To: Motor and drive development
Subject: Kick-off, servo motor with built-in drive

Operators of packaging lines want to take the drive amplifiers out of their cabinets. They run the machines themselves and pay for every repair and lost shift. We will build a servo motor that carries its own inverter, controller and safety electronics. Plan for 4,000 a year.

**Duty.** 720 W: 1.15 N m continuously at 6000 rpm, 8.7 N m peak. The common supply is 560 V DC and can rise to 700 V. The shaft must carry 730 N across the middle of its key at 1000 rpm, or 400 N at 6000 rpm, with up to a fifth of that load pushing it inward. Bearings are to last 15,000 hours. The axes are horizontal, so no holding brake. After a power cut the drive must know its position without homing.

**Fit.** The machine has a 60 mm pilot bore, a 70 mm square seat and four M5 bolts on an 82 mm circle, tightened from the motor's side. The shaft end is 14 k6 x 30 with a 5 x 5 x 20 key. Neighbouring drives leave us 80 mm of width and 145 mm of height; nothing may reach more than 285 mm behind the seat. Maximum 5 kg, as one fitter lifts it overhead. A single cable brings DC, earth, 24 V, enable and two Ethernet links.

**Surroundings.** Air to 40 °C, dust and splashes: IP54. Electrical safety to IEC 61800-5-1.

**Repair.** A fitter must be able to exchange the safety electronics with hand tools, leaving the motor on the machine.

**Cost.** Works cost below €450, tooling spread over five years.

We have machining, presswork, winding, moulding, welding, painting and board assembly in house, and regular suppliers of castings, forgings, extrusions, sheet metal, rubber, bearings and electronics.

---

**The bolts fix the motor's diameter**

At 6000 rpm, 1.15 N m is 1.15 × 628 = 722 W. The output itself must turn at 6000 rpm, so a reducer would only make the motor spin faster still. I drive the shaft directly.

The M5 heads on the 82 mm circle reach in to 41 − 4.25 = 36.75 mm from the axis. A round housing inside them would have no corners for the flange's screws, so I use a 72 mm circle that runs out into flats, with its lower corners notched for the bolts over the whole length. The upper corners are scooped back to 59 mm behind the seat, which leaves 51 mm behind the flange plate for bolt and key. Inside this section goes a 63 mm stator, with 3.7 mm of wall at the notches.

With the diameter settled, torque has to come from length. Two stacks of 33 mm would need half as many ampere-turns again as three, and so 2.25 times the copper heat per millimetre. The memo gives me length, so I take three stacks, 99 mm. At peak the shear at the magnets' 14.75 mm radius is 8.7 / (2π × 0.01475² × 0.099) = 64 kPa.

I choose six poles and nine tooth-wound slots, because their end turns are short. Each coil has 51 turns of 0.71 mm wire, 0.396 mm² of copper. I estimate 0.76 N m/A, so rated torque needs 1.5 A, or 3.8 A/mm², and the peak needs 11.4 A; I allow 12 A for saturation. The estimated back EMF is 46 V per 1000 rpm. At 6000 rpm that is 276 V rms, or 390 V at its crest, which leaves room under 560 V.

The field in the stator alternates at 300 Hz, so its sheets are 0.35 mm M270-35A. The rotor's field stands still, so cheaper 0.5 mm M400-50A will do there. The magnets sit on a hexagonal core under a 0.25 mm glass band, which carries no eddy currents as a metal sleeve would. At full speed a magnet pulls with 0.0083 × 0.0129 × 628² = 42 N. Six of them put 40 N of hoop tension into 8.1 mm² of band, 5 MPa. The band measures 30 mm across in a 31.2 mm bore, so the gap is 0.6 mm. The three rotor packs are each turned 6.67° from the last, a third of the 20° cogging period, so that their cogging cancels.

**Shaft and bearings**

The bearings' centres lie 18 and 176 mm behind the seat, and the load acts 15 mm in front of it. The front bearing therefore carries 730 × 191 / 158 = 882 N and the rear one 152 N. A 6003, at about 6.4 kN, would last some 6,300 hours at 1000 rpm. A 6004, at about 9.4 kN, gives some 20,000 hours, and much the same with 400 N at 6000 rpm. The inward push, a fifth of the radial load, is too small beside it to shorten that. The 6004's 42 mm outside also matches the 20 x 42 x 7 shaft seal, so one bore takes both.

Shoulders and circlips hold the front bearing both ways. The rear 6001 floats against a 40 N wave spring and takes up the difference in growth between steel shaft and aluminium housing.

The shaft is C45. Its highest bending stress is at the front end of the first rotor keyway, about 55 MPa. At peak torque the output key sees 8.7 / 0.007 = 1,243 N on 15 × 2 mm, or 41 MPa.

**Where the electronics go**

The boards add up to about 18,400 mm². Stacked behind the motor on 65 mm squares they would make five cards. At 12 mm each, behind a motor that ends at 222 mm and with a 24 mm socket after them, they would reach 306 mm. That breaks the 285 mm limit. I lay them flat along the top instead, where there is height to spare.

The drive is a tray and a lid, with the safety electronics in a module of their own on top. Two screws release that module. Pegs on the lid guide its card before the pins meet their socket, so a fitter can change it by feel. The tray reaches past the motor's end, and the cable socket looks down through this overhang, so plug and latch stay inside the length.

The inverter is a 1200 V, 15 A module, screwed to a milled seat in the tray. On the power board an 8 mm barrier parts the DC bus from the 24 V side. The controller and the fieldbus chip on the control board pass their heat to the lid through soft pads. The tray stands on four metal feet, which carry the screws' force, set the gasket's squeeze and earth the tray to the motor. Between the feet, 0.7 mm of air lies over the warm saddle.

The encoder is a bought absolute multi-turn unit on a taper at the shaft's tail.

**Processes the cost aim allows**

Five years make 20,000 drives. If a casting die costs €40,000, that is €2 a piece, well below the milling time for a tray or lid from solid. Flange, rear shield, cover, tray and lid are therefore die-cast in A380. Only holes and the faces that locate, seal, or pass heat or current are machined, and the castings' long walls have draft.

The motor housing is different. It is 194 mm long, and a core with 1° of draft would leave 3.4 mm a side to bore away at one end. Its section is constant, notches included, so I extrude it in 6063-T6, saw it and bore it through in one clamping. In cast iron its estimated 0.9 kg would become 2.4 kg, and the drive would pass 5 kg.

The laminations are stamped. The red module shell is moulded in flame-retardant polycarbonate.

**Leads and order of assembly**

Three phase leads, the encoder cable and the thermistor pair rise in one row through a 28 × 16 mm window in the saddle, with their plugs already on. A split rubber grommet closes round them afterwards. The DC bus runs from the socket to the power board in two double-insulated leads. Earth has its own copper strap, 8 × 0.8 mm, to the tray. No lead moves in service.

The housing is heated and the stator slid in along two pins. Flange, bearing and rotor follow as one unit from the front. From behind come the rear shield, the encoder and the cover. The tray comes down over the standing plugs. Next the power module is screwed to its seat, the power board fitted, and only then the module's pins soldered, so that the joints carry no strain. Control board, lid and safety module close the stack.

For repair it opens from above: two screws for the safety module, four more for the lid. A failed power module has to be unsoldered, so in the field the power board and module are changed together.

**Against the memo**

- Width 72.1 of 80 mm over the label, height 131 of 145 mm, 259 of 285 mm behind the seat: met. Room for the cable's plug and bend, which aren't in the model, must be checked.
- Mass 4.2 of 5 kg: met.
- Pilot 60 j6, seat 70 mm square, slots for M5 bolts on 82 mm, shaft end 14 k6 x 30, key 5 x 5 x 20: met.
- Shaft load of 730 N: met by calculation. A notch factor of 3 turns the 55 MPa into 165 MPa, and C45 bears some 280 MPa in reversed bending.
- Bearing life of 15,000 hours: met for fatigue, about 20,000 hours at both load cases. Grease life isn't shown; it must be worked out for 6000 rpm and the bearings' temperature.
- 720 W, 8.7 N m and 6000 rpm: to be tested. Torque constant and back EMF are estimates.
- 560 to 700 V: the ratings of socket (700 V), module (1200 V) and capacitors (900 V) cover it when cool. Film capacitors lose voltage above 85 °C, so theirs must be checked hot. If the bus opens at peak current, suppressor diodes hold the link under 1170 V. That is briefly above the ratings of socket and capacitors, so it must be tested, and unless their makers' surge ratings cover it, they or the diodes must change.
- IEC 61800-5-1: to be tested.
- Position kept without power: met by the encoder. No brake is needed or fitted.
- Single cable: met. Three contacts carry DC and earth, twelve the 24 V, enable and both Ethernet links.
- IP54: every outer joint has a seal or is bonded; to be tested.
- Air at 40 °C: to be tested at full load. I expect the control board near 95 °C and order its parts for 125 °C. A fieldbus chip of industrial grade, usually rated to 85 °C, would run some 10 °C too hot, so I order one rated to 105 °C, which leaves 105 − 95 = 10 °C. It may cost more, and the board's layout isn't in the model yet. A heat balance must confirm the 95 °C before release. This is the price of putting the electronics on a warm motor.
- Safety electronics exchanged in place: to be tested on a sample within the 145 mm. These leave no room for a screwdriver above the two screws, so the screws have hexagon sockets. Their heads stand at 125.2 mm and rise 4.8 mm before the threads let go, to 130 mm. An angled 2.5 mm key with its short leg cut to 14 mm still goes in there, at 144 mm; one comes with each spare module. The key is slower work. Between neighbours the module can only leave backward. Drawn straight out, it reaches 252 + 131 = 383 mm behind the seat; I must ask the buyer whether the room past 285 mm is free during repairs. The shell's rim clears the pegs after 12 mm, which brings the module's top to 143 mm. To pass over a rear peg in the middle, the card's pins would have to rise 17 mm, and 145 − 131 leaves 14 mm, so that peg stands 14 mm to the side, out of their path.
- €450: not costed; to be added up before the dies are ordered. Extrusion, die-castings, stock bearings and the plainer rotor steel serve it.

One thin spot remains. The flange's neck has only 0.8 mm of wall between its screw holes and the bolt notches. The notches must clear the bolt heads, and the screws clamp the neck lengthwise and put little load into that wall. It stays open until the caster confirms that it fills and survives drilling; if not, the notches must be shallower there.

design.py (build123d, millimetres) builds the pieces and their assembly, and ends with product, the parts list, where each made piece names the folder of its shop programs. Its other words: bodies: what moves as one, the first standing still; joins: how the copies of a body hold; joints: a tree, each at 0 in the pose drawn; holds_by: the pair that keeps a setting, or hand, or load; stops: copies that meet at the end of a range; cables: drawn only; order: each copy with the way it comes from, and how far; show: about six seconds of the product at work; stands: false if it is held, hung or bolted down; mounted: what a wall, door or bench holds; part_of: the larger machine; in_place: wound, tied or threaded where it sits; yearly: how many are made in a year; spec: the ratings, loads, sizes and flows of such a product; drives: what moves each axis; tools: tool points with their payload. Part 1 of 3:

FILE: design.py
"""Integrated servo drive: a six-pole motor on a 70 mm flange, with its inverter, controller and safety module on its back."""

import functools
import math

from build123d import *


# The shaft lies along y, and y counts back from the flange's face. The motor's pieces are drawn about their own axis,
# z, which counts back from that face too; the drive's pieces are drawn upright, as they sit on the motor.
AXIS_HEIGHT = 35
DRAFT, CORE_DRAFT = 1, 2
STOCK = 0.5  # on cast faces that are machined
EDGE_BREAK, BORE_BREAK = 0.3, 0.2  # on cut edges that a hand meets, and on counterbores
PITCH = {3: 0.5, 4: 0.7, 5: 0.8}
CLEARANCE_HOLE = {3: 3.4, 4: 4.5}
SPIGOT_PLAY, BOND_PLAY, RING_FIT, LEAD_IN = 0.03, 0.03, 0.01, 0.5
SHRINK = 0.09  # of the housing on the stator; it outgrows the iron by 0.05 at 100 C
CORD, GROOVE_W, GROOVE_DEEP = 1.5, 2.0, 1.15  # O-rings

# Section of the motor: a circle that runs out into flanks, with its corners notched for the mounting bolts
BARREL_R, FLANK_ANGLE = 36, 9
NOTCH_X, NOTCH_Y, NOTCH_R = 24, 24, 3
SADDLE_HALF, SADDLE_Y = 32.5, 40

# Front flange: 70 square, collar 60 j6, M5 bolts on an 82 circle
FLANGE, FLANGE_CORNER, PLATE_T, FLANGE_L, NECK_INSET, NECK_PAD_HALF = 70, 5, 8, 22, 0.3, 18
NECK_FILL = 0.25  # the neck's notches are so much shallower: their walls cover the screws' holes
COLLAR_D, COLLAR_H, RECESS_D, RECESS_DEEP = 60, 2.5, 54, 2
SLOT_W, SLOT_CIRCLES = 5.5, (77, 85)
TIE_CIRCLE, TIE_ANGLE, TIE_L, TIE_BORE_D, TIE_BORE_DEEP = 72, 55, 25, 7.4, 4.4
SPIGOT_END, FRONT_GROOVE_Z = 27, 23.4
POCKET_RADII, POCKET_FLOOR, RIB_T, STUD_RIB_T = (24, 28.8), 5, 2.5, 6
RELIEF_R, RELIEF_D = 35, 5.4
STUD_Z, STUD_SEAT, STUD_SEAT_D, STUD_L, STUD_IN = 9.2, 34.6, 10, 20, 7
MARKER_D, MARKER_AT, FILM_T = 11, (11.3, 15), 0.1

# Bearings 6004 and 6001 (bore, outside, width, inner ring's outside), and what holds them
FRONT_BEARING, FRONT_BEARING_Z, FRONT_SHOULDER_D = (20, 42, 12, 27), 12, 37
REAR_BEARING, REAR_BEARING_Z, REAR_SHOULDER_D = (12, 28, 8, 17.1), 172, 22
BORE_CLIP_T, BORE_CLIP_GROOVE, SHAFT_CLIP_T, SHAFT_CLIP_GROOVE, CLIP_PLAY = 1.75, 44.5, 1.2, 19, 0.1  # DIN 472 and DIN 471
WAVE_OD, WAVE_ID, WAVE_T, WAVE_HIGH, WAVE_FREE, WAVE_PRESS = 27, 21, 0.3, 1.4, 2.2, 0.3
SEAL_W, SEAL_SECTORS = 7, 8

# Stator: nine teeth, three stacks long
STACK_Z, STACKS, STACK_L = 41, 3, 33
STATOR_SHEET_T, ROTOR_SHEET_T = 0.35, 0.5  # the stator's flux alternates, the rotor's stands still
CORE_L = STACKS * STACK_L
CORE_END, STATOR_SHEETS, ROTOR_SHEETS = STACK_Z + CORE_L, round(CORE_L / STATOR_SHEET_T), round(CORE_L / ROTOR_SHEET_T)
STATOR_L = STATOR_SHEETS * STATOR_SHEET_T
STATOR_Z = CORE_END - STATOR_L
STATOR_D, STATOR_BORE, TEETH, STATOR_TURN = 63, 31.2, 9, 10
TOOTH_W, SHOE_BACK, SLOT_BACK, SLOT_FLOOR, SLOT_MOUTH, SLOT_CORNER = 6, 16.8, 27.2, 28.2, 2.6, 0.3
PEG_R, PEG_D, PEG_L = 28, 2, 2.5
STATOR_PINS_Z, STATOR_NOTCH = (78, 113), (3.4, 29.8)  # wide, radius of its floor
LINER_T, LINER_OVER, LINER_LIP, NEEDLE_GAP = 0.25, 2, 3, 2.2  # the lane between two coils takes a needle of 1.9
CHEEK_T, INNER_CHEEK, OUTER_CHEEK = 1.0, (8, 8.5), (13, 12)  # wide, high
WIRE_D, TURNS, COIL_END_AT, COIL_END_HOLE = 0.71, 51, (24, 4), 1.0
THERMISTOR, THERMISTOR_R, SENSED_TEETH = (7, 4, 2.2), 18, (1, 2, 3)  # one on a coil of each phase

# Rotor: a hexagonal core with loaf magnets between lugs
ROTOR_FLATS, ROTOR_LUG, ROTOR_BORE, POLES = 23, 1.5, 16, 6
MAGNET_W, MAGNET_D, MAGNET_PLAY, MAGNET_END_PLAY, BAND_T = 12, 29.5, 0.16, 0.5, 0.25
SKEW = 360 / math.lcm(TEETH, POLES) / STACKS  # from pack to pack: the three packs' cogging cancels
ROTOR_KEY_B, ROTOR_KEY_L, ROTOR_KEY_DEEP, ROTOR_NOTCH = 3, 28, 1.8, (3.05, 9.4)  # the notch: wide, radius of its floor
ROTOR_KEYS_Z = [STACK_Z + (row + 0.5) * STACK_L for row in range(STACKS)]
RING_D, RING_T = 29, 4

# Shaft: end 14 k6 x 30 with a key DIN 6885 A 5 x 5 x 20 and an M5 centre hole
SHAFT_END_D, SHAFT_END_L, END_TAP = 14, 30, (5, 12.5, 16)  # tapped holes: thread, its depth, drilled depth
KEY_B, KEY_L, KEY_DEEP, KEY_Z, KEY_TIGHT = 5, 20, 3, -15, 0.03  # keyways P9
SHAFT_COLLAR_D, SHAFT_NECK_D, SHAFT_TAIL_D = 24, 15.5, 11
TAPER_Z, TAPER_L, TAPER_D, TAPER, TAIL_TAP = 188, 10, 9.25, 1 / 10, (4, 9.5, 12.5)
CAP_D, CAP_TIGHT = 16.2, 0.12
CAP_WALL, CAP_BRIM_D, CAP_HUMP_W, CAP_HUMP_Y, CAP_HUMP_END, CAP_HUMP_NOSE = 1.0, 23, 7.6, 10.8, -27.5, 3
CAP_FLUTES, CAP_FLUTE_DEEP, CAP_FLUTE_START = 72, 0.2, -8

# Motor housing
HOUSING_END, EXTRUDED_BORE, REAR_BORE = 216, 60, 61
SCOOP_Y, SCOOP_END, SCOOP_R, SCOOP_FLOOR_R, SADDLE_CHAMFER = 24.5, 59, 8, 4, 4.5
REBATE_X, REBATE_Y, REBATE_Z, REBATE_R = 30.5, 37, 67, 3
TIE_TAP, REAR_TAP, SADDLE_TAP = (4, 9.5, 12), (3, 8.5, 11), (4, 9.5, 12)
LEADWAY_HALF, LEADWAY_Y, LEADWAY_R = 14, (158, 174), 4.5  # the leads pass it with their plugs on
DOWELS, DOWEL_D, DOWEL_L, DOWEL_IN = [(-25, 121), (25, 138)], 3, 10, 6.5
LABEL_Z, LABEL_Y = (142, 213), (-10, 26)

# Rear shield, a pot that carries the bearing and holds the encoder, and its cover
SHIELD_T, COVER_T, REAR_INSET, REAR_GROOVE_Z = 3, 3, 0.3, 210
SHIELD_END = HOUSING_END + SHIELD_T
MOTOR_END = SHIELD_END + COVER_T
HUB_Z, HUB_D, POT_FLOOR, POT_MOUTH_D, POT_MOUTH_L, CHUCK_RING = 171, 36, 185, 55, 3, 5
WAVE_SEAT = REAR_BEARING_Z + REAR_BEARING[2] + WAVE_HIGH
SHIELD_SCREWS = [(side * x, y) for x, y in ((19.4, -28.7), (14, 34)) for side in (-1, 1)]
COVER_SCREWS = [(side * x, y) for x, y in ((29.6, -18.3), (25.5, 31.5)) for side in (-1, 1)]
COUNTERSINK_D, COVER_PILOT = 6.8, 2
ARM_R, ARM_TIP_R, ARM_W, ARM_ANGLE, ARM_T, ARM_BOSS_Z = 23, 25.8, 6.6, 30, 0.4, 177
ENCODER_D, ENCODER_L, ENCODER_HUB_D, ENCODER_HUB_L = 36, 22, 15, 15
ENCODER_LEAD_Y, ENCODER_SLOT = 23, (15, 5)
ENCODER_END, ENCODER_PLUG_Y, ENCODER_PLUG = TAPER_Z + ENCODER_L, 11, (12, 6, 5)

# Drive tray
DRIVE_HALF, DRIVE_Y, DRIVE_CORNER = 35, (71, 259), 2.5
SADDLE_Z, SADDLE_GASKET_T, SQUEEZE = AXIS_HEIGHT + SADDLE_Y, 1.5, 0.2
SADDLE_GASKET, GASKET_W = (REBATE_X - 0.2, DRIVE_Y[0] + 0.3, HOUSING_END, 2), 3  # half width, front, back, corner
TRAY_Z = SADDLE_Z + SADDLE_GASKET_T * (1 - SQUEEZE)
SEAM_Z, BAND_H, BAND_STEP, SKIRT_Z, SKIRT_X, OVERHANG_Z = 87.5, 3.5, 0.4, 72.5, 32, 81
TRAY_FLOOR, OVERHANG_FLOOR, TRAY_STEP_Y = 79.3, 83.5, 219
ROOM_HALF, ROOM_Y, ROOM_CORNER, NOSE_ROOM_Y = 30.2, (89, 247.5), 3, (74, 84.5)
RIM_SEAL_OUT, RIM_GROOVE, RIM_SEAL = 2.4, (2.2, 2), (1.5, 2.55)  # middle line outside the room; wide, high
TRAY_SCREWS, FOOT_D = [(side * 23, y) for y in (108, 197) for side in (-1, 1)], 8
UNDER_Z, DOWEL_HOLE_Z, DOWEL_BOSS_Z = TRAY_Z - STOCK, 79.2, 81.5
BOSS_D, BOSS_TAP = 7, (3, 6.5, 8.5)
EARTH_AT, EARTH_Z, EARTH_BOSS_D, EARTH_TAP = (4, 212), 85.5, 8.6, (4, 6.6, 7.8)
LID_DOWELS, LID_DOWEL_L, LID_DOWEL_IN, DOWEL_WEB = [(0, 80), (0, 255.3)], 8, 4.2, 5
LID_DOWEL_DRILLED, LID_DOWEL_HOLE = LID_DOWEL_IN + 0.6, LID_DOWEL_L - LID_DOWEL_IN + 0.3

# Drive lid
LID_TOP, LID_WALL, LID_SIDE_IN, LID_END_IN, LID_EDGE = 105, 2.5, 1.5, 1.1, 1.2
LID_BEND_Y, LID_NOSE_Z, PANEL_NOSE_Z, PANEL_HALF = 117, 97.8, 100.7, 21.2
LID_BACK_Y, LEDGE_Z = 252.3, 93.2
NOSE_SCREWS, NOSE_SEAT_Z, NOSE_RECESS_D = [(side * 20.5, 80) for side in (-1, 1)], 98, 7.5
LEDGE_SCREWS = [(side * 27, 255.5) for side in (-1, 1)]
OPTION_Y, OPTION_OPENING, MODULE_TAP = 230, (18, 9), (3, 7, 9)
GUIDES, GUIDE_D, GUIDE_L, GUIDE_TIP, GUIDE_HOLE = [(14, 238), (0, 158)], 4.2, 9, 2.5, 4.3  # pegs for the safety board; its pins pass beside the rear one as the module leaves backward

# Safety module
MODULE_GASKET_T, MODULE_GROOVE_DEEP, MODULE_GASKET_INSET = 1.5, 1, 1.4  # foam, squeezed by a third
MODULE_Z = LID_TOP
MODULE_HALF, MODULE_LEAN, MODULE_BACK, MODULE_WALL = 32, 3, 247, 2.2
MODULE_SKIRT, MODULE_SKIRT_Z = 1, 111.5
CHEEK_EDGE, BROW_EDGE = 1, 0.6
MODULE_FILLET = 1.2  # where two walls meet: a little over half the wall
CHEEK_NOSE, CHEEK_Z, BROW_NOSE, DECK_Z, BROW_HALF, NOSE_L = 121, 124.1, 116.5, 124.8, 22.6, 45
HUMP_X, HUMP_Z, HUMP_NOSE = 18.6, 118.3, 28
BRIDGE_Y, BRIDGE_Z = 215, 127.8
MODULE_SCREW_X, MODULE_SCREW_Y, MODULE_BOSS_D, MODULE_BOSS_Z, MODULE_SEAT_Z = 30.8, 190, 8.4, 124.4, 122.2
MODULE_RELIEF_D = 10
SLEEVE_D, SLEEVE_BORE, SLEEVE_HEAD, SLEEVE_PLAY = 5, 3.5, (5.9, 0.8), 0.15  # the screws clamp these, whose heads hold the plastic against its gasket
MODULE_SCREWS = [(side * MODULE_SCREW_X, MODULE_SCREW_Y) for side in (-1, 1)]
BAY_HALF, BAY_BACK, BAY_Z, BEAD = 20, 151, 116, (2, 122.6)
WINDOW_HALF, WINDOW_Y, WINDOW_T = 19.5, (125, 148.3), 3.3
LAMP_Y, LAMP_X, WINDOW_SCREW_X = 133, 14.3, -5.7
LAMPS = [(-LAMP_X, LAMP_Y), (-LAMP_X, 138), (8.4, LAMP_Y), (LAMP_X, LAMP_Y)]
PIPE_D, PIPE_HEAD, PIPE_L, PILOT_D = 3, (4.4, 1.1), 8, 2.3
WINDOW_SCREW, WINDOW_SINK = (2.5, 8, 5), 0.4  # thread, length, head

# Boards and what is plugged or soldered on them
BOARD_T, STANDOFF_L, OPTION_STACK = 1.6, 6, 11
STACK_STRIP, OPTION_STRIP = (1.5, 3.3, 4), (2.5, 6, 7.5)  # header's bar, its pins, socket: the bodies stay 0.5 and 1 apart
BARRIER_Y, BARRIER_W = 197, 8  # reinforced insulation between the bus, in front, and the 24 V side
BARRIER_SHEET = (27.5, 172, BARRIER_Y + BARRIER_W)  # half width, front, back
CONVERTER_X, CONVERTER, CONVERTER_ROOM = 21.6, (7.5, 22, 12.5), 1  # it stands across the barrier, and up through a notch in the control board
COIL_BOARD_D, COIL_BOARD_BORE, COIL_BOARD_Z = 58, 33, CORE_END + OUTER_CHEEK[1]
POWER_Z = SEAM_Z
CONTROL_Z = POWER_Z + BOARD_T + STANDOFF_L
SAFETY_Z = CONTROL_Z + BOARD_T + OPTION_STACK
POWER_HALF, POWER_Y, POWER_CUTOUT = 28.5, (90.5, 246), (-12, 12, 160, 172)
CONTROL_HALF, CONTROL_Y = 26, (176, 246)
SAFETY_HALF, SAFETY_Y, SAFETY_WAIST = 28, (128, 243), (25, 12)
POWER_SCREWS = [(side * 24.5, 95) for side in (-1, 1)]
STANDOFFS = [(side * 22, y) for y in (181, 213) for side in (-1, 1)]
SAFETY_SCREWS = [(side * 23.8, y) for y in (160, 238) for side in (-1, 1)]
BOARD_HOLE, ACCESS_HOLE, EARTH_HOLE = 3.2, 7, 9.6
POWER_PIN_HOLE, SIGNAL_PIN_HOLE, CAPACITOR_HOLE, BUS_HOLE, SOCKET_HOLE = 1.5, 0.8, 1.1, 1.9, 1.0
INVERTER_Y, INVERTER, INVERTER_SCREWS_APART = 113, (22.7, 36, 3.1), 31
PEDESTAL_Z, PEDESTAL_HALF = 81.5, 8.5  # narrower than the module, to stay 3 from its live pins
INSULATION_T, INSULATION_HALF = 0.5, 19
CONTROLLER_AT, FIELDBUS_AT, GAP_PAD = (-8, 196), (3, 211.5), (10, 10, 5)
PAD_SEAT_D, PAD_SEAT_H = 16, 0.7  # under the lid: the fieldbus chip is so much lower than the controller
INVERTER_SCREWS = [(0, INVERTER_Y + side * INVERTER_SCREWS_APART / 2) for side in (-1, 1)]
INVERTER_POWER_PINS = [(14.5, y) for y in (16, 12.5, 9, 2.75, -3.5, -9.75, -16)]  # NW NV NU W V U P
INVERTER_SIGNAL_PINS = [(-14.5, y) for y in (-17, -15.3, -11.5, -9.8, -6, -4.3, *(1.7 * k for k in range(11)))]
CAPACITORS, CAPACITOR, CAPACITOR_PITCH = [(side * 21.5, 158) for side in (-1, 1)], (13, 26.5, 6.5), 22.5
PHASE_X, PHASE_PIN_Y, PHASE_HEADER, PHASE_PLUG_END = (-7, 0, 7), 140, (22, 10, 8), 152
RISE_Y, RISE_PITCH = sum(LEADWAY_Y) / 2, 5  # five leads in a row: thermistors, U, encoder, V, W
LEAD_D, ENCODER_LEAD_D, BUS_LEAD_D, LINK_D, PHASE_PAD_X, PHASE_PAD_Y = 2, 3, 2.2, 1.2, (-8, 0, 8), 19
SENSOR_LEAD_R, SENSOR_HOLE = 22.8, 2.4
ENCODER_HEADER_AT, SENSOR_HEADER_AT, SIGNAL_HEADER = (0, 180), (-8.5, 178), (4, 4.3)  # JST GH: deep, high
BUS_OUTLETS_X, BUS_OUTLET_Z, BUS_PADS = (10.5, 13.5), 85.3, [(1.5, 177), (9, 177)]  # DC+, DC-
STACK_Y, STACK_WAYS, OPTION_WAYS = 223, 14, 5
SOCKET_Y, SOCKET_TAILS_Y, SOCKET_Z = 235, 237, OVERHANG_FLOOR
SOCKET_FLANGE, SOCKET_BODY, SOCKET_COLLAR, SOCKET_OPENING = (58, 24.2, 3.5), (32, 16), (35, 18, 19.5), (38.6, 18.9)
SOCKET_SEAL_IN, SOCKET_GROOVE, SOCKET_SEAL = 1.45, (1.9, 1.2), (1.2, 1.5)  # middle line inside the flange's rim; wide, high
SOCKET_STUDS, SOCKET_STUD_L = [(side * 24, SOCKET_Y) for side in (-1, 1)], 7.5
SOCKET_POWER_PINS = [(12.5, -4.5), (12.5, 4.5), (4, 0)]  # DC+, DC-, PE
SOCKET_SIGNAL_PINS = [(-12.5 + 2.5 * i, 2.5 * (j - 1)) for i in range(4) for j in range(3)]
SOCKET_FRONT, SOCKET_SEAT_Y, STRAP = SOCKET_Y - SOCKET_FLANGE[1] / 2, TRAY_STEP_Y - 1.7, (8, 0.8, 5)  # the earth strap: wide, thick, moulded in
LATCH_DROP, LATCH_REACH, LATCH_OPEN, LATCH_END_R, LATCH_T = 11.5, 17, 50, 2.7, 0.8
PLUG_PEG_DROP, PLUG_PEG_D = 13, 3  # the mating plug has a peg on each end, so far under the latch's pivots

UP, DOWN = (Align.CENTER, Align.CENTER, Align.MIN), (Align.CENTER, Align.CENTER, Align.MAX)
sin, cos, tan = (lambda a, f=f: f(math.radians(a)) for f in (math.sin, math.cos, math.tan))


def polar(r, angle):
    return r * cos(angle), r * sin(angle)


def turned(point, angle):
    return (point[0] * cos(angle) - point[1] * sin(angle), point[0] * sin(angle) + point[1] * cos(angle), *point[2:])


TIES = [polar(TIE_CIRCLE / 2, TIE_ANGLE + 90 * k) for k in range(4)]
ARM_SCREWS = [polar(ARM_R, ARM_ANGLE + 120 * k) for k in range(3)]


def outline(points, plane=Plane.XY):
    """A flat polygon; a third number rounds its corner."""
    with BuildSketch(plane) as sketch:
        with BuildLine():
            Polyline(*[p[:2] for p in points], close=True)
        make_face()
        for x, y, radius in (p for p in points if len(p) > 2):
            fillet(sketch.vertices().sort_by_distance((x, y, 0))[0], radius)
    return sketch.sketch


def section(points):
    """Half a section (radius, z) to revolve."""
    return outline(points, Plane.XZ)


def pad(half, y0, y1, corner, z):
    """A level rectangle with round corners, centred across."""
    with BuildSketch(Plane.XY.offset(z)) as sketch:
        with Locations((0, (y0 + y1) / 2)):
            RectangleRounded(2 * half, y1 - y0, corner)
    return sketch.sketch


def band(half, y0, y1, corner, width, z):
    """A level band whose middle line is such a rectangle."""
    with BuildSketch(Plane.XY.offset(z)) as sketch:
        for out, mode in ((width / 2, Mode.ADD), (-width / 2, Mode.SUBTRACT)):
            add(pad(half + out, y0 - out, y1 + out, corner + out, 0), mode=mode)
    return sketch.sketch


def discs(places, diameter, z):
    with BuildSketch(Plane.XY.offset(z)) as sketch:
        with Locations(*places):
            Circle(diameter / 2)
    return sketch.sketch


def drill(places, diameter, z, depth):
    """Holes from the level z: upward for a positive depth."""
    extrude(discs(places, diameter, z), depth, mode=Mode.SUBTRACT)


def tap(places, sizes, z, way):
    thread, deep, drilled = sizes
    drill(places, thread, z, way * deep)
    drill(places, thread - PITCH[thread], z, way * drilled)


def cones(places, d0, z0, z1, draft, mode=Mode.ADD):
    """Cast or moulded bosses and pins: d0 across at z0, and narrower by the draft toward z1."""
    d1 = d0 - 2 * abs(z1 - z0) * tan(draft)
    with Locations(*[(x, y, min(z0, z1)) for x, y in places]):
        Cone(*((d0 / 2, d1 / 2) if z1 > z0 else (d1 / 2, d0 / 2)), abs(z1 - z0), align=UP, mode=mode)


def flank(y, inset=0):
    """Half the motor's width at the height y above its axis."""
    return (BARREL_R - inset - abs(y) * sin(FLANK_ANGLE)) / cos(FLANK_ANGLE)


FLANK_TOP, FLAT_HALF = ((BARREL_R - half * cos(FLANK_ANGLE)) / sin(FLANK_ANGLE) for half in (SADDLE_HALF, FLANGE / 2))


def motor_section(below, above, z, inset=0):
    """The motor's outline through the corners of its right half, below and above the bulge."""
    x, y = polar(BARREL_R - inset, FLANK_ANGLE)
    with BuildSketch(Plane.XY.offset(z)) as sketch:
        with BuildLine():
            for way, corners in ((-1, below), (1, above[::-1])):
                right = [p[:2] for p in corners] + [(x, way * y)]
                Polyline(*[(-u, v) for u, v in right[::-1]], *right)
            for side in (-1, 1):
                ThreePointArc((side * x, -y), (side * (BARREL_R - inset), 0), (side * x, y))
        make_face()
        for u, v, radius in (p for p in below + above if len(p) > 2):
            fillet([sketch.vertices().sort_by_distance((side * u, v, 0))[0] for side in (-1, 1)], radius)
    return sketch.sketch


def underside(inset=0, flat=FLAT_HALF, fill=0):
    """Corners of the lower right quarter: a flat to lie on, a flank, and the notch."""
    x, y = NOTCH_X - inset + fill, NOTCH_Y - inset + fill
    return [(flat, inset - FLANGE / 2), (x, -flank(x, inset), 1.2), (x, -y, NOTCH_R), (flank(y, inset), -y, 1.2)]


# ---- Motor: housing and shields


@functools.cache
def flange_casting():
    half, bore_r = FLANGE / 2, FRONT_BEARING[1] / 2
    seat_end = FRONT_BEARING_Z + FRONT_BEARING[2]
    with BuildPart() as casting:
        plate = motor_section([(half, -half, FLANGE_CORNER), (half, -FLAT_HALF)], [(half, FLAT_HALF), (half, half, FLANGE_CORNER)], -STOCK)
        extrude(plate, PLATE_T + STOCK, dir=(0, 0, 1), taper=DRAFT)
        neck = motor_section(underside(NECK_INSET, fill=NECK_FILL), [(x, -y, *r) for x, y, *r in underside(NECK_INSET, NECK_PAD_HALF, NECK_FILL)[::-1]], PLATE_T, NECK_INSET)
        extrude(neck, FLANGE_L + STOCK - PLATE_T, dir=(0, 0, 1), taper=DRAFT)
        cones([(0, 0)], STATOR_D + 2.8 * STOCK, FLANGE_L + STOCK, SPIGOT_END + STOCK, CORE_DRAFT)
        cones([(0, 0)], COLLAR_D + 2.4 * STOCK, -STOCK, -COLLAR_H - STOCK, CORE_DRAFT)
        # one core forms the recess and the bore of seal and bearing
        revolve(section([(0, -COLLAR_H - STOCK), (RECESS_D / 2 - STOCK, -COLLAR_H - STOCK), (RECESS_D / 2 - 2 * STOCK, RECESS_DEEP - STOCK), (bore_r - 0.3, RECESS_DEEP - STOCK), (bore_r - 0.85, seat_end - STOCK),
                         (FRONT_SHOULDER_D / 2 - 0.3, seat_end - STOCK), (FRONT_SHOULDER_D / 2 - 0.6, SPIGOT_END + STOCK), (0, SPIGOT_END + STOCK)]), Axis.Z, mode=Mode.SUBTRACT)
        with BuildSketch(Plane.XY.offset(SPIGOT_END + STOCK)) as pockets:  # six pockets between ribs; the top rib takes the earth stud
            Circle(POCKET_RADII[1])
            Circle(POCKET_RADII[0], mode=Mode.SUBTRACT)
            with PolarLocations(sum(POCKET_RADII) / 2, 6, start_angle=30):
                Rectangle(10, RIB_T, mode=Mode.SUBTRACT)
            with Locations((0, sum(POCKET_RADII) / 2)):
                Rectangle(STUD_RIB_T, 10, mode=Mode.SUBTRACT)
            fillet(pockets.vertices(), 1.6)
        extrude(amount=SPIGOT_END + STOCK - POCKET_FLOOR, dir=(0, 0, -1), taper=CORE_DRAFT, mode=Mode.SUBTRACT)
        cones(TIES, TIE_BORE_D - 2 * STOCK, -STOCK, TIE_BORE_DEEP - STOCK, 3, Mode.SUBTRACT)  # cored, and drilled out later
        cones(TIES, CLEARANCE_HOLE[4] - 0.3, FLANGE_L + STOCK, TIE_BORE_DEEP - STOCK, CORE_DRAFT, Mode.SUBTRACT)
        cones([polar(RELIEF_R, 90 * k - TIE_ANGLE) for k in range(4)], RELIEF_D, FLANGE_L + STOCK, TIE_BORE_DEEP, CORE_DRAFT, Mode.SUBTRACT)  # the corners' other halves are cored out
        with BuildSketch(Plane.XY.offset(-STOCK)):
            with PolarLocations(sum(SLOT_CIRCLES) / 4, 4, start_angle=45):
                SlotCenterToCenter((SLOT_CIRCLES[1] - SLOT_CIRCLES[0]) / 2, SLOT_W)
        extrude(amount=PLATE_T + STOCK, taper=-1.5, mode=Mode.SUBTRACT)
    return casting.part


def flange_front():
    """Turned in one clamping, from the rim inward: face, collar, recess, and the bore of seal and bearing."""
    bore_r, seat_end = FRONT_BEARING[1] / 2, FRONT_BEARING_Z + FRONT_BEARING[2]
    outside = [(FLANGE * 0.7, 0), (COLLAR_D / 2, 0), (COLLAR_D / 2, LEAD_IN - COLLAR_H), (COLLAR_D / 2 - LEAD_IN, -COLLAR_H)]
    rim_r = RECESS_D / 2 + 0.15
    inside = [(rim_r + EDGE_BREAK, -COLLAR_H), (rim_r, EDGE_BREAK - COLLAR_H), (RECESS_D / 2 - 0.5, RECESS_DEEP),
              (bore_r + 0.25, RECESS_DEEP), (bore_r, RECESS_DEEP + 0.7), (bore_r, seat_end), (FRONT_SHOULDER_D / 2, seat_end), (FRONT_SHOULDER_D / 2, SPIGOT_END)]
    return outside, inside


def flange_back():
    """The spigot and the face that bears on the housing"""
    r = (STATOR_D - SPIGOT_PLAY) / 2
    return [(FLANGE * 0.65, FLANGE_L), (r, FLANGE_L), (r, SPIGOT_END - LEAD_IN), (r - LEAD_IN, SPIGOT_END)]


def ring_groove(r0, r1, z, width):
    revolve(section([(r0, z), (r1, z), (r1, z + width), (r0, z + width)]), Axis.Z, mode=Mode.SUBTRACT)


def rim_at(part, z):
    """The outline of a piece's face at the level z."""
    return part.faces().filter_by(Plane.XY).filter_by_position(Axis.Z, z - 0.01, z + 0.01).sort_by(SortBy.AREA)[-1].outer_wire()


def make_front_flange():
    outside, inside = flange_front()
    back = flange_back()
    with BuildPart() as flange:
        add(flange_casting())
        revolve(section([(0, -10), (outside[0][0], -10), *outside, *inside, *back[::-1], (back[0][0], 40), (0, 40)]), Axis.Z, mode=Mode.SUBTRACT)
        chamfer(rim_at(flange, 0).edges(), EDGE_BREAK)
        ring_groove(FRONT_SHOULDER_D / 2, BORE_CLIP_GROOVE / 2, FRONT_BEARING_Z - BORE_CLIP_T - CLIP_PLAY, BORE_CLIP_T + CLIP_PLAY)
        ring_groove(STATOR_D / 2 - GROOVE_DEEP, STATOR_D / 2, FRONT_GROOVE_Z, GROOVE_W)
        drill(TIES, CLEARANCE_HOLE[4], 0, FLANGE_L)
        cones(TIES, TIE_BORE_D + 2 * BORE_BREAK, 0, 2 * BORE_BREAK, 45, Mode.SUBTRACT)
        drill(TIES, TIE_BORE_D, 0, TIE_BORE_DEEP)
        with Locations(Plane((0, STUD_SEAT, STUD_Z), z_dir=(0, 1, 0))):  # spot face and thread of the earth stud
            Cylinder(STUD_SEAT_D / 2, 2, align=UP, mode=Mode.SUBTRACT)
            Cylinder(2, STUD_IN + 1.2, align=DOWN, mode=Mode.SUBTRACT)
            Cylinder((4 - PITCH[4]) / 2, STUD_IN + 3.4, align=DOWN, mode=Mode.SUBTRACT)
    return flange.part


def housing_section(z=0, inset=0):
    return motor_section(underside(inset), [(SADDLE_HALF - inset, FLANK_TOP), (SADDLE_HALF - inset, SADDLE_Y - inset, 0.5)], z, inset)


def housing_bore():
    """From the front: the stator's seat up to its shoulder, then the rear shield's seat"""
    return [(STATOR_D / 2 + 0.4, FLANGE_L), (STATOR_D / 2, FLANGE_L + 1), (STATOR_D / 2, CORE_END), (REAR_BORE / 2, CORE_END), (REAR_BORE / 2, HOUSING_END - 1), (REAR_BORE / 2 + 0.4, HOUSING_END)]


def from_above(y):
    """A plane on the motor at the height y, on which the second coordinate is the distance behind the flange."""
    return Plane((0, y, 0), x_dir=(1, 0, 0), z_dir=(0, -1, 0))


def make_motor_housing():
    with BuildPart() as housing:
        extrude(housing_section(FLANGE_L), HOUSING_END - FLANGE_L, dir=(0, 0, 1))
        revolve(section([(0, FLANGE_L), *housing_bore(), (0, HOUSING_END)]), Axis.Z, mode=Mode.SUBTRACT)
        with BuildPart(mode=Mode.SUBTRACT) as scoops:  # room for the upper mounting bolts and their key
            with BuildSketch(from_above(SCOOP_Y)):
                with Locations(*[(side * (NOTCH_X + 15), SCOOP_END / 2) for side in (-1, 1)]):
                    RectangleRounded(30, SCOOP_END, SCOOP_R)
            extrude(amount=-20)
            fillet(scoops.edges().group_by(Axis.Y)[0], SCOOP_FLOOR_R)
        with BuildSketch(from_above(REBATE_Y)):  # for the tray's skirts
            with Locations(*[(side * (REBATE_X + 5), REBATE_Z + 80) for side in (-1, 1)]):
                RectangleRounded(10, 160, REBATE_R)
        extrude(amount=-5, mode=Mode.SUBTRACT)
        for z in (FLANGE_L, HOUSING_END):
            chamfer(rim_at(housing, z).edges(), EDGE_BREAK)
        extrude(outline([(SADDLE_Y - SADDLE_CHAMFER, FLANGE_L), (SADDLE_Y, FLANGE_L), (SADDLE_Y, FLANGE_L + SADDLE_CHAMFER)], Plane.YZ), BARREL_R, both=True, mode=Mode.SUBTRACT)
        with BuildSketch(from_above(SADDLE_Y)):  # way for the leads
            with Locations((0, sum(LEADWAY_Y) / 2)):
                RectangleRounded(2 * LEADWAY_HALF, LEADWAY_Y[1] - LEADWAY_Y[0], LEADWAY_R)
        extrude(amount=15, mode=Mode.SUBTRACT)
        tap(TIES, TIE_TAP, FLANGE_L, 1)
        tap(SHIELD_SCREWS + COVER_SCREWS, REAR_TAP, HOUSING_END, -1)
        with Locations(from_above(SADDLE_Y)):
            with Locations(*TRAY_SCREWS):
                Cylinder(SADDLE_TAP[0] / 2, SADDLE_TAP[1], align=UP, mode=Mode.SUBTRACT)
                Cylinder((SADDLE_TAP[0] - PITCH[4]) / 2, SADDLE_TAP[2], align=UP, mode=Mode.SUBTRACT)
            with Locations(*[(-x, y) for x, y in DOWELS]):
                Cylinder(DOWEL_D / 2, DOWEL_IN, align=UP, mode=Mode.SUBTRACT)
                Cylinder(DOWEL_D / 2 - 0.1, DOWEL_IN + 1, align=UP, mode=Mode.SUBTRACT)
            with Locations(*[(0, z) for z in STATOR_PINS_Z]):  # two pins clock the stator as it slides in
                Cylinder(DOWEL_D / 2, DOWEL_L, align=UP, mode=Mode.SUBTRACT)
    return housing.part


def rear_section(z):
    i = REAR_INSET
    above = [(SADDLE_HALF - i, FLANK_TOP), (SADDLE_HALF - i, REBATE_Y - 3), (REBATE_X - i, REBATE_Y - i), (REBATE_X - i, SADDLE_Y - i, 1)]
    return motor_section(underside(i), above, z, i)


@functools.cache
def shield_casting():
    """With a ring behind it, by which the lathe holds it"""
    seat_r, mouth_r, end = REAR_BEARING[1] / 2, POT_MOUTH_D / 2 - 0.3, SHIELD_END + STOCK + CHUCK_RING
    with BuildPart() as casting:
        extrude(rear_section(HOUSING_END - STOCK), SHIELD_T + 2 * STOCK, dir=(0, 0, 1), taper=DRAFT)
        cones([(0, 0)], REAR_BORE + 1.8, HOUSING_END - STOCK, WAVE_SEAT, DRAFT)
        cones([(0, 0)], REAR_BORE + 1, SHIELD_END + STOCK, end, DRAFT)
        cones([(0, 0)], HUB_D + 1, WAVE_SEAT, HUB_Z - STOCK, CORE_DRAFT)
        with BuildSketch(Plane.XY.offset(WAVE_SEAT)):  # bosses for the torque arm, run into the hub as ribs
            with PolarLocations(ARM_R - 3, 3, start_angle=ARM_ANGLE):
                SlotCenterToCenter(6, BOSS_D)
        extrude(amount=WAVE_SEAT - ARM_BOSS_Z, dir=(0, 0, -1), taper=CORE_DRAFT)
        cones([(0, 0)], 2 * mouth_r + 0.2, end, POT_FLOOR, 1.3, Mode.SUBTRACT)
        cones([(0, 0)], 2 * seat_r - 0.6, HUB_Z - STOCK, WAVE_SEAT - STOCK, CORE_DRAFT, Mode.SUBTRACT)
        cones([(0, 0)], REAR_SHOULDER_D, POT_FLOOR, WAVE_SEAT - STOCK, 3, Mode.SUBTRACT)
        with BuildSketch(Plane.XY.offset(WAVE_SEAT)):  # the encoder's lead passes here
            with Locations((0, ENCODER_LEAD_Y)):
                SlotOverall(*ENCODER_SLOT)
        extrude(amount=POT_FLOOR - WAVE_SEAT, taper=-3, mode=Mode.SUBTRACT)
    return casting.part


def shield_front():
    """Turned in one clamping: the spigot with its face, and the bearing's seat."""
    r, seat_r = (REAR_BORE - SPIGOT_PLAY) / 2, REAR_BEARING[1] / 2 + 0.01
    outside = [(FLANGE * 0.75, HOUSING_END), (r, HOUSING_END), (r, WAVE_SEAT + LEAD_IN), (r - LEAD_IN, WAVE_SEAT)]
    inside = [(seat_r + LEAD_IN, HUB_Z), (seat_r, HUB_Z + LEAD_IN), (seat_r, WAVE_SEAT), (REAR_SHOULDER_D / 2 - 1, WAVE_SEAT)]
    return outside, inside


def shield_mouth():
    r = POT_MOUTH_D / 2
    return [(r + 0.3, SHIELD_END), (r, SHIELD_END - 0.3), (r, SHIELD_END - POT_MOUTH_L), (r - 1, SHIELD_END - POT_MOUTH_L - 1)]


def make_rear_shield():
    outside, inside = shield_front()
    with BuildPart() as shield:
        add(shield_casting())
        revolve(section([*outside, (outside[-1][0], HUB_Z), *inside, (inside[-1][0], HUB_Z - 2), (outside[0][0], HUB_Z - 2)]), Axis.Z, mode=Mode.SUBTRACT)
        revolve(section([(outside[0][0], SHIELD_END), *shield_mouth(), (HUB_D / 2, SHIELD_END), (HUB_D / 2, SHIELD_END + 10), (outside[0][0], SHIELD_END + 10)]), Axis.Z, mode=Mode.SUBTRACT)
        ring_groove(REAR_BORE / 2 - GROOVE_DEEP, REAR_BORE / 2, REAR_GROOVE_Z, GROOVE_W)
        drill(SHIELD_SCREWS + COVER_SCREWS, CLEARANCE_HOLE[3], HOUSING_END, SHIELD_T)
        cones(SHIELD_SCREWS, COUNTERSINK_D, SHIELD_END, SHIELD_END - 2, 45, Mode.SUBTRACT)
        drill(ARM_SCREWS, 3, POT_FLOOR, ARM_BOSS_Z - POT_FLOOR)
    return shield.part


def make_rear_cover():
    with BuildPart() as cover:
        extrude(rear_section(SHIELD_END), COVER_T, dir=(0, 0, 1), taper=CORE_DRAFT)
        pilot_r, groove_r = POT_MOUTH_D / 2 - 0.2, (REAR_BORE - CORD) / 2
        revolve(section([(pilot_r, SHIELD_END), (pilot_r - 0.1, SHIELD_END - COVER_PILOT + 0.4), (pilot_r - 0.5, SHIELD_END - COVER_PILOT), (pilot_r - 2, SHIELD_END - COVER_PILOT), (pilot_r - 2.6, SHIELD_END)]), Axis.Z)
        revolve(section([(groove_r - GROOVE_W / 2 - 0.1, SHIELD_END), (groove_r - GROOVE_W / 2, SHIELD_END + GROOVE_DEEP), (groove_r + GROOVE_W / 2, SHIELD_END + GROOVE_DEEP), (groove_r + GROOVE_W / 2 + 0.1, SHIELD_END)]), Axis.Z, mode=Mode.SUBTRACT)
        cones(COVER_SCREWS, CLEARANCE_HOLE[3] + 0.3, SHIELD_END, MOTOR_END, 3, Mode.SUBTRACT)
    return cover.part


# ---- Motor: rotor


def shaft_profile():
    """(radius, z) from the output end to the encoder's taper."""
    end_r, front_r, rear_r, seat_r = SHAFT_END_D / 2, (FRONT_BEARING[0] + RING_FIT) / 2, (REAR_BEARING[0] + RING_FIT) / 2, (ROTOR_BORE - BOND_PLAY) / 2
    collar_z, seat_end, tail_z = FRONT_BEARING_Z + FRONT_BEARING[2], CORE_END + RING_T + 1, REAR_BEARING_Z + REAR_BEARING[2]
    return [(end_r - 0.8, -SHAFT_END_L), (end_r, 0.8 - SHAFT_END_L), (end_r, 0), (front_r - 0.6, 0), (front_r, 1.6), (front_r, collar_z), (SHAFT_COLLAR_D / 2, collar_z),
            (SHAFT_COLLAR_D / 2, STACK_Z - RING_T), (seat_r, STACK_Z - RING_T), (seat_r, seat_end), (SHAFT_NECK_D / 2, seat_end + 1), (SHAFT_NECK_D / 2, REAR_BEARING_Z),
            (rear_r, REAR_BEARING_Z), (rear_r, tail_z), (SHAFT_TAIL_D / 2, tail_z + 1), (SHAFT_TAIL_D / 2, TAPER_Z - 2), ((TAPER_D + TAPER) / 2, TAPER_Z - 1), ((TAPER_D - TAPER * TAPER_L) / 2, TAPER_Z + TAPER_L)]


def make_shaft():
    with BuildPart() as shaft:
        revolve(section([(0, -SHAFT_END_L), *shaft_profile(), (0, TAPER_Z + TAPER_L)]), Axis.Z)
        ring_groove(SHAFT_CLIP_GROOVE / 2, SHAFT_COLLAR_D / 2, FRONT_BEARING_Z - SHAFT_CLIP_T - CLIP_PLAY, SHAFT_CLIP_T + CLIP_PLAY)
        tap([(0, 0)], END_TAP, -SHAFT_END_L, 1)
        tap([(0, 0)], TAIL_TAP, TAPER_Z + TAPER_L, -1)
        cones([(0, 0)], END_TAP[0] + 1.5, -SHAFT_END_L, 2.5 - SHAFT_END_L, 30, Mode.SUBTRACT)  # centres for turning and grinding
        cones([(0, 0)], TAIL_TAP[0] + 1.2, TAPER_Z + TAPER_L, TAPER_Z + TAPER_L - 2, 30, Mode.SUBTRACT)
        with BuildSketch(from_above(SHAFT_END_D / 2)):
            with Locations((0, KEY_Z)):
                SlotOverall(KEY_L, KEY_B - KEY_TIGHT, rotation=90)
        extrude(amount=KEY_DEEP, mode=Mode.SUBTRACT)
        with BuildSketch(from_above(ROTOR_BORE / 2)):  # a key for each rotor pack
            with Locations(*[(0, z) for z in ROTOR_KEYS_Z]):
                SlotOverall(ROTOR_KEY_L, ROTOR_KEY_B - KEY_TIGHT, rotation=90)
        extrude(amount=ROTOR_KEY_DEEP, mode=Mode.SUBTRACT)
    return shaft.part


def rotor_corners():
    seat, half = ROTOR_FLATS / 2, (MAGNET_W + MAGNET_PLAY) / 2
    pole = [(half, seat + ROTOR_LUG, 0.25), (half, seat), (-half, seat), (-half, seat + ROTOR_LUG, 0.25)]
    return [turned(p, 360 / POLES * k) for k in range(POLES) for p in pole]


ROTOR_NOTCH_ANGLES = [360 / STACKS * row + SKEW * (row - (STACKS - 1) / 2) for row in range(STACKS)]
PACK_TURNS = [90 - angle for angle in ROTOR_NOTCH_ANGLES]


def rotor_notch_corners(angle):
    half, floor, inside = ROTOR_NOTCH[0] / 2, ROTOR_NOTCH[1], ROTOR_BORE / 2 - 1
    return [turned(p, angle) for p in ((inside, -half), (floor, -half, 0.2), (floor, half, 0.2), (inside, half))]


def make_rotor_lamination():
    """Three notches, each one step further round from its lug: every pack takes its key in another one"""
    with BuildPart() as sheet:
        extrude(outline(rotor_corners()), ROTOR_SHEET_T, dir=(0, 0, 1))
        drill([(0, 0)], ROTOR_BORE, 0, ROTOR_SHEET_T)
        for angle in ROTOR_NOTCH_ANGLES:
            extrude(outline(rotor_notch_corners(angle)), ROTOR_SHEET_T, dir=(0, 0, 1), mode=Mode.SUBTRACT)
    return sheet.part


def make_magnet():
    """Flat below and round above; a little shorter than its pack"""
    with BuildPart() as magnet:
        with BuildSketch():
            Circle(MAGNET_D / 2)
            with Locations((0, ROTOR_FLATS / 2 + 5)):
                Rectangle(MAGNET_W, 10, mode=Mode.INTERSECT)
        extrude(amount=STACK_L - MAGNET_END_PLAY)
    return magnet.part


def make_magnet_band():
    with BuildPart() as sleeve:
        Cylinder(MAGNET_D / 2 + BAND_T, CORE_L, align=UP)
        drill([(0, 0)], MAGNET_D, 0, CORE_L)
    return sleeve.part


def make_balance_ring():
    with BuildPart() as ring:
        Cylinder(RING_D / 2, RING_T, align=UP)
        drill([(0, 0)], ROTOR_BORE, 0, RING_T)
        chamfer(ring.edges().filter_by(GeomType.CIRCLE), 0.3)
    return ring.part


CAP_DRAFT = SHAFT_END_L * tan(0.5)
CAP_MOUTH_R = (SHAFT_END_D - CAP_TIGHT) / 2 + CAP_DRAFT


def key_hump(half, top, z0, z1, nose, edge):
    """The hump over the key, with a round nose."""
    with BuildPart() as hump:
        extrude(outline([(-half, 2), (half, 2), (half, top), (-half, top)], Plane.XY.offset(z0)), z0 - z1, dir=(0, 0, -1), taper=0.6)
        fillet(hump.edges().group_by(Axis.Z)[0].filter_by(Axis.Y), nose)
        fillet(hump.faces().sort_by(Axis.Y)[-1].edges().filter_by(lambda e: e.center().Z < z0 - 1), edge)
    return hump.part


def cap_outside():
    end, floor, pitch = -SHAFT_END_L - CAP_WALL, CAP_D / 2 - CAP_FLUTE_DEEP, 360 / CAP_FLUTES
    with BuildPart() as flute:  # runs out toward the brim
        loft([outline([(r, 0), (r + 0.5, -0.7), (r + 0.5, 0.7)], Plane.XY.offset(z)) for r, z in ((floor, end), (CAP_D / 2 + CAP_DRAFT, CAP_FLUTE_START))], ruled=True)
    with BuildPart() as body:
        revolve(section([(0, 0), (CAP_BRIM_D / 2, 0), (CAP_BRIM_D / 2 - 0.1, -CAP_WALL, 0.5), (CAP_D / 2 + CAP_DRAFT + 0.05, -CAP_WALL, 1.2), (CAP_D / 2, end, 1), (0, end)]), Axis.Z)
        with Locations(*[Rot(0, 0, 90 + pitch * k) for k in range(CAP_FLUTES) if abs(pitch * k - 180) < 150]):  # all round, but for the hump
            add(flute.part, mode=Mode.SUBTRACT)
        add(key_hump(CAP_HUMP_W / 2, CAP_HUMP_Y, -CAP_WALL / 2, CAP_HUMP_END, CAP_HUMP_NOSE, 0.8))
    return body.part


def cap_inside():
    with BuildPart() as room:
        cones([(0, 0)], 2 * CAP_MOUTH_R, 0, -SHAFT_END_L, 0.5)
        add(key_hump(CAP_HUMP_W / 2 - 0.9, CAP_HUMP_Y - 1.1, 0, CAP_HUMP_END + CAP_WALL, CAP_HUMP_NOSE - 0.9, 0.4))
    return room.part


def make_shaft_cap():
    """Stretched on by its tapered bore; it shields the shaft end and keeps the key until the motor is mounted."""
    with BuildPart() as cap:
        add(cap_outside())
        add(cap_inside(), mode=Mode.SUBTRACT)
    return cap.part


# ---- Motor: stator
HALF_PITCH = 180 / TEETH


def beside_slot_line(u, gap):
    """How far from a tooth's middle, at the distance u along it, one stands gap short of the slot's middle."""
    return u * tan(HALF_PITCH) - gap / cos(HALF_PITCH)


def slot_wall(inset, gap=SLOT_MOUTH):
    """Corners of a slot that lies along x, from one side of the gap between its shoes round to the other."""
    shoe, back, side = SHOE_BACK + inset, SLOT_BACK - inset, TOOTH_W / 2 + inset
    half = [turned(p, -HALF_PITCH) for p in ((shoe, beside_slot_line(shoe, gap / 2)), (shoe, side, SLOT_CORNER), (back, side, SLOT_CORNER), (back, slot_knee(inset)))]
    return both_sides(half)


def slot_knee(inset):
    """How far from a tooth's middle the slot's back meets its floor."""
    return (SLOT_FLOOR - inset - (SLOT_BACK - inset) * cos(HALF_PITCH)) / sin(HALF_PITCH)


def both_sides(half):
    return half + [(p[0], -p[1], *p[2:]) for p in half[::-1]]


def slot_corners():
    return [(STATOR_BORE / 2 - 1, -SLOT_MOUTH / 2), *slot_wall(0), (STATOR_BORE / 2 - 1, SLOT_MOUTH / 2)]

def notch_corners():
    """The notch for the pins, behind the top tooth."""
    half, floor, out = STATOR_NOTCH[0] / 2, STATOR_NOTCH[1], STATOR_D / 2 + 0.4
    return [turned(p, 90 - STATOR_TURN) for p in ((floor, -half, 0.2), (out, -half), (out, half), (floor, half, 0.2))]


def make_stator_lamination():
    with BuildPart() as sheet:
        with BuildSketch():
            Circle((STATOR_D + SHRINK) / 2)
            add(outline(notch_corners()), mode=Mode.SUBTRACT)
            Circle(STATOR_BORE / 2, mode=Mode.SUBTRACT)
            with PolarLocations(0, TEETH, start_angle=HALF_PITCH):
                add(outline(slot_corners()), mode=Mode.SUBTRACT)
            with PolarLocations(PEG_R, TEETH):  # for the stacking pins, then for the insulators' pegs
                Circle(PEG_D / 2, mode=Mode.SUBTRACT)
        extrude(amount=STATOR_SHEET_T)
    return sheet.part


LIP_GAP = NEEDLE_GAP - 2 * LINER_T
LIP_ROOT, LIP_END = slot_wall(0, LIP_GAP)[0][0], slot_wall(LINER_T, NEEDLE_GAP)[0][0] + LINER_LIP


def make_slot_liner():
    """Its two lips stand in the slot's mouth while the needle winds, and are then folded back over the coils."""
    outside, inside = ([(LIP_END, -gap / 2), *slot_wall(inset, gap), (LIP_END, gap / 2)] for inset, gap in ((0, LIP_GAP), (LINER_T, NEEDLE_GAP)))
    with BuildPart() as liner:
        extrude(outline(outside + inside[::-1]), STATOR_L + 2 * LINER_OVER, dir=(0, 0, 1))
    return liner.part


def make_slot_wedge():
    """A folded strip: its fold shuts the mouth and holds the liner's lips down, its legs spread behind them and part the two phases."""
    outside, inside = (both_sides([(SLOT_FLOOR - LINER_T, NEEDLE_GAP / 2 - t), (LIP_END + 1, NEEDLE_GAP / 2 - t), (LIP_END, LIP_GAP / 2 - t), (LIP_ROOT + t, LIP_GAP / 2 - t, 0.6 - t)]) for t in (0, LINER_T))
    with BuildPart() as wedge:
        extrude(outline(outside + inside[::-1]), STATOR_L + 2 * LINER_OVER, dir=(0, 0, 1))
    return wedge.part


def make_tooth_insulator():
    """Sits on a tooth's end: a round crown for the wire between two cheeks."""
    crown_x = SHOE_BACK - CHEEK_T / 2
    with BuildPart() as insulator:
        with BuildSketch(Plane.YZ.offset(crown_x)):
            with Locations((0, LINER_OVER)):
                Circle(TOOTH_W / 2)
            Rectangle(TOOTH_W, LINER_OVER, align=(Align.CENTER, Align.MIN))
            Rectangle(TOOTH_W, TOOTH_W, align=(Align.CENTER, Align.MAX), mode=Mode.SUBTRACT)
        extrude(amount=SLOT_BACK + CHEEK_T / 2 - crown_x)
        for x, thick, (wide, high) in ((crown_x, CHEEK_T, INNER_CHEEK), (SLOT_BACK + CHEEK_T, 2 * CHEEK_T, OUTER_CHEEK)):
            with BuildSketch():
                with Locations((x, 0)):
                    Rectangle(thick, wide)
            extrude(amount=high, taper=0.6)
        with BuildSketch():  # the crown is cored out
            with Locations(((SHOE_BACK + SLOT_BACK) / 2, 0)):
                RectangleRounded(SLOT_BACK - SHOE_BACK - 1, TOOTH_W - 3, 0.8)
        extrude(amount=LINER_OVER + 1, taper=CORE_DRAFT, mode=Mode.SUBTRACT)
        with Locations((PEG_R, 0, 0)):
            Cylinder(PEG_D / 2 - 0.08, PEG_L, align=DOWN)
        chamfer(insulator.edges().group_by(Axis.Z)[0], 0.3)
    return insulator.part


COIL_ENDS = [(COIL_END_AT[0], side * COIL_END_AT[1]) for side in (-1, 1)]


def make_coil():
    """One tooth's winding, with its two ends led out to the connection board; its turns are drawn as one solid"""
    window = TOOTH_W + 2 * LINER_T
    straight = STATOR_L + 2 * (LINER_OVER - LINER_T)
    shoe, widest = SHOE_BACK + LINER_T, turned((SLOT_FLOOR - LINER_T, -NEEDLE_GAP / 2), HALF_PITCH)
    with BuildPart() as coil:
        for u, half in ((shoe, beside_slot_line(shoe, NEEDLE_GAP / 2)), widest, (SLOT_BACK - LINER_T, slot_knee(LINER_T))):
            with BuildSketch(Plane.YZ.offset(u)):
                with Locations((0, STATOR_L / 2)):
                    SlotCenterToCenter(straight, 2 * half, rotation=90)
        loft(ruled=True)
        with BuildSketch(Plane.YZ):
            with Locations((0, STATOR_L / 2)):
                SlotCenterToCenter(straight, window, rotation=90)
        extrude(amount=STATOR_D, mode=Mode.SUBTRACT)
        extrude(discs(COIL_ENDS, WIRE_D, STATOR_L + 6), OUTER_CHEEK[1] + BOARD_T + 0.6 - 6)
    return coil.part


def crown(u):
    """The level of a coil's rear end turns, at the distance u along its tooth."""
    return CORE_END + LINER_OVER - LINER_T + beside_slot_line(u, NEEDLE_GAP / 2)


# ---- Drive: tray and lid


def rim_band(width, z):
    """The path of the rim seal round the electronics' room."""
    return band(ROOM_HALF + RIM_SEAL_OUT, ROOM_Y[0] - RIM_SEAL_OUT, ROOM_Y[1] + RIM_SEAL_OUT, ROOM_CORNER + RIM_SEAL_OUT, width, z)


def saddle_opening(play=0):
    """Half width, front, back and corner of the saddle gasket's opening; with play, of the island that locates it."""
    half, front, back, corner = SADDLE_GASKET
    return half - GASKET_W - play, front + GASKET_W + play, back - GASKET_W - play, corner - play


GASKET_TRACK, ISLAND = (SKIRT_X, DRIVE_Y[0] - 4, HOUSING_END + 1.3, 3), saddle_opening(0.2)


def nose_pockets(z):
    """Four pockets in the nose, between the webs that take its screws and its dowel"""
    with BuildSketch(Plane.XY.offset(z)) as pockets:
        add(pad(DRIVE_HALF - 3, *NOSE_ROOM_Y, 2, 0))
        with Locations(*NOSE_SCREWS):
            Rectangle(BOSS_D, 20, mode=Mode.SUBTRACT)
        with Locations(LID_DOWELS[0]):
            Rectangle(DOWEL_WEB, 20, mode=Mode.SUBTRACT)
        fillet(pockets.vertices().filter_by(lambda v: abs(v.X) < ROOM_HALF - 3), 1.5)
    return pockets.sketch


@functools.cache
def tray_outside():
    top = SEAM_Z + STOCK
    with BuildPart() as body:
        extrude(pad(DRIVE_HALF, *DRIVE_Y, DRIVE_CORNER, top), BAND_H + STOCK, dir=(0, 0, -1), taper=DRAFT)
        extrude(pad(DRIVE_HALF - BAND_STEP, DRIVE_Y[0] + 0.2, DRIVE_Y[1] - 0.2, DRIVE_CORNER, SEAM_Z - BAND_H), SEAM_Z - BAND_H - SKIRT_Z, dir=(0, 0, -1), taper=DRAFT)
        # the channel between the skirts, and the step up to the overhang
        extrude(outline([(-SKIRT_X - 0.6, SKIRT_Z), (SKIRT_X + 0.6, SKIRT_Z), (SKIRT_X, UNDER_Z), (-SKIRT_X, UNDER_Z)], Plane.XZ), DRIVE_Y[1], both=True, mode=Mode.SUBTRACT)
        extrude(outline([(MOTOR_END - 3, SKIRT_Z), (MOTOR_END - 0.3, SKIRT_Z + 2), (MOTOR_END, OVERHANG_Z, 1), (DRIVE_Y[1], OVERHANG_Z), (DRIVE_Y[1], SKIRT_Z)], Plane.YZ), DRIVE_HALF, both=True, mode=Mode.SUBTRACT)
        cones(TRAY_SCREWS, FOOT_D, UNDER_Z, SADDLE_Z - STOCK, CORE_DRAFT)  # four feet take the screws' force and set the gasket's squeeze
    return body.part


@functools.cache
def tray_inside():
    """What the die's upper half forms"""
    top = SEAM_Z + STOCK
    with BuildPart() as room:
        extrude(pad(ROOM_HALF, *ROOM_Y, ROOM_CORNER, top), top - TRAY_FLOOR, dir=(0, 0, -1), taper=CORE_DRAFT)
        fillet(room.edges().group_by(Axis.Z)[0], 1)
        extrude(outline([(TRAY_STEP_Y - 0.3, TRAY_FLOOR), (TRAY_STEP_Y, OVERHANG_FLOOR + STOCK, 1), (DRIVE_Y[1], OVERHANG_FLOOR + STOCK), (DRIVE_Y[1], TRAY_FLOOR)], Plane.YZ), DRIVE_HALF, both=True, mode=Mode.SUBTRACT)
        extrude(nose_pockets(top), top - TRAY_FLOOR, dir=(0, 0, -1), taper=CORE_DRAFT)
        fillet(room.edges().group_by(Axis.Z)[0].filter_by(lambda e: e.center().Y < ROOM_Y[0] - 1), 1)
        cones(POWER_SCREWS + STANDOFFS, BOSS_D + 0.6, TRAY_FLOOR, top, CORE_DRAFT, Mode.SUBTRACT)
        cones([EARTH_AT], EARTH_BOSS_D, TRAY_FLOOR, EARTH_Z + STOCK, CORE_DRAFT, Mode.SUBTRACT)
        cones(DOWELS, BOSS_D - 0.6, TRAY_FLOOR, DOWEL_BOSS_Z, 5, Mode.SUBTRACT)  # the dowels' holes are blind
        extrude(pad(PEDESTAL_HALF, INVERTER_Y - INVERTER[1] / 2 - 1.5, INVERTER_Y + INVERTER[1] / 2 + 1.5, 2, TRAY_FLOOR), PEDESTAL_Z + STOCK - TRAY_FLOOR, dir=(0, 0, 1), taper=5, mode=Mode.SUBTRACT)
        extrude(pad(LEADWAY_HALF, *LEADWAY_Y, LEADWAY_R, TRAY_FLOOR), TRAY_FLOOR - UNDER_Z, dir=(0, 0, -1), taper=3)
        extrude(pad(SOCKET_OPENING[0] / 2, SOCKET_Y - SOCKET_OPENING[1] / 2, SOCKET_Y + SOCKET_OPENING[1] / 2, 3, OVERHANG_FLOOR + STOCK), OVERHANG_FLOOR + STOCK - OVERHANG_Z, dir=(0, 0, -1), taper=3)
    return room.part
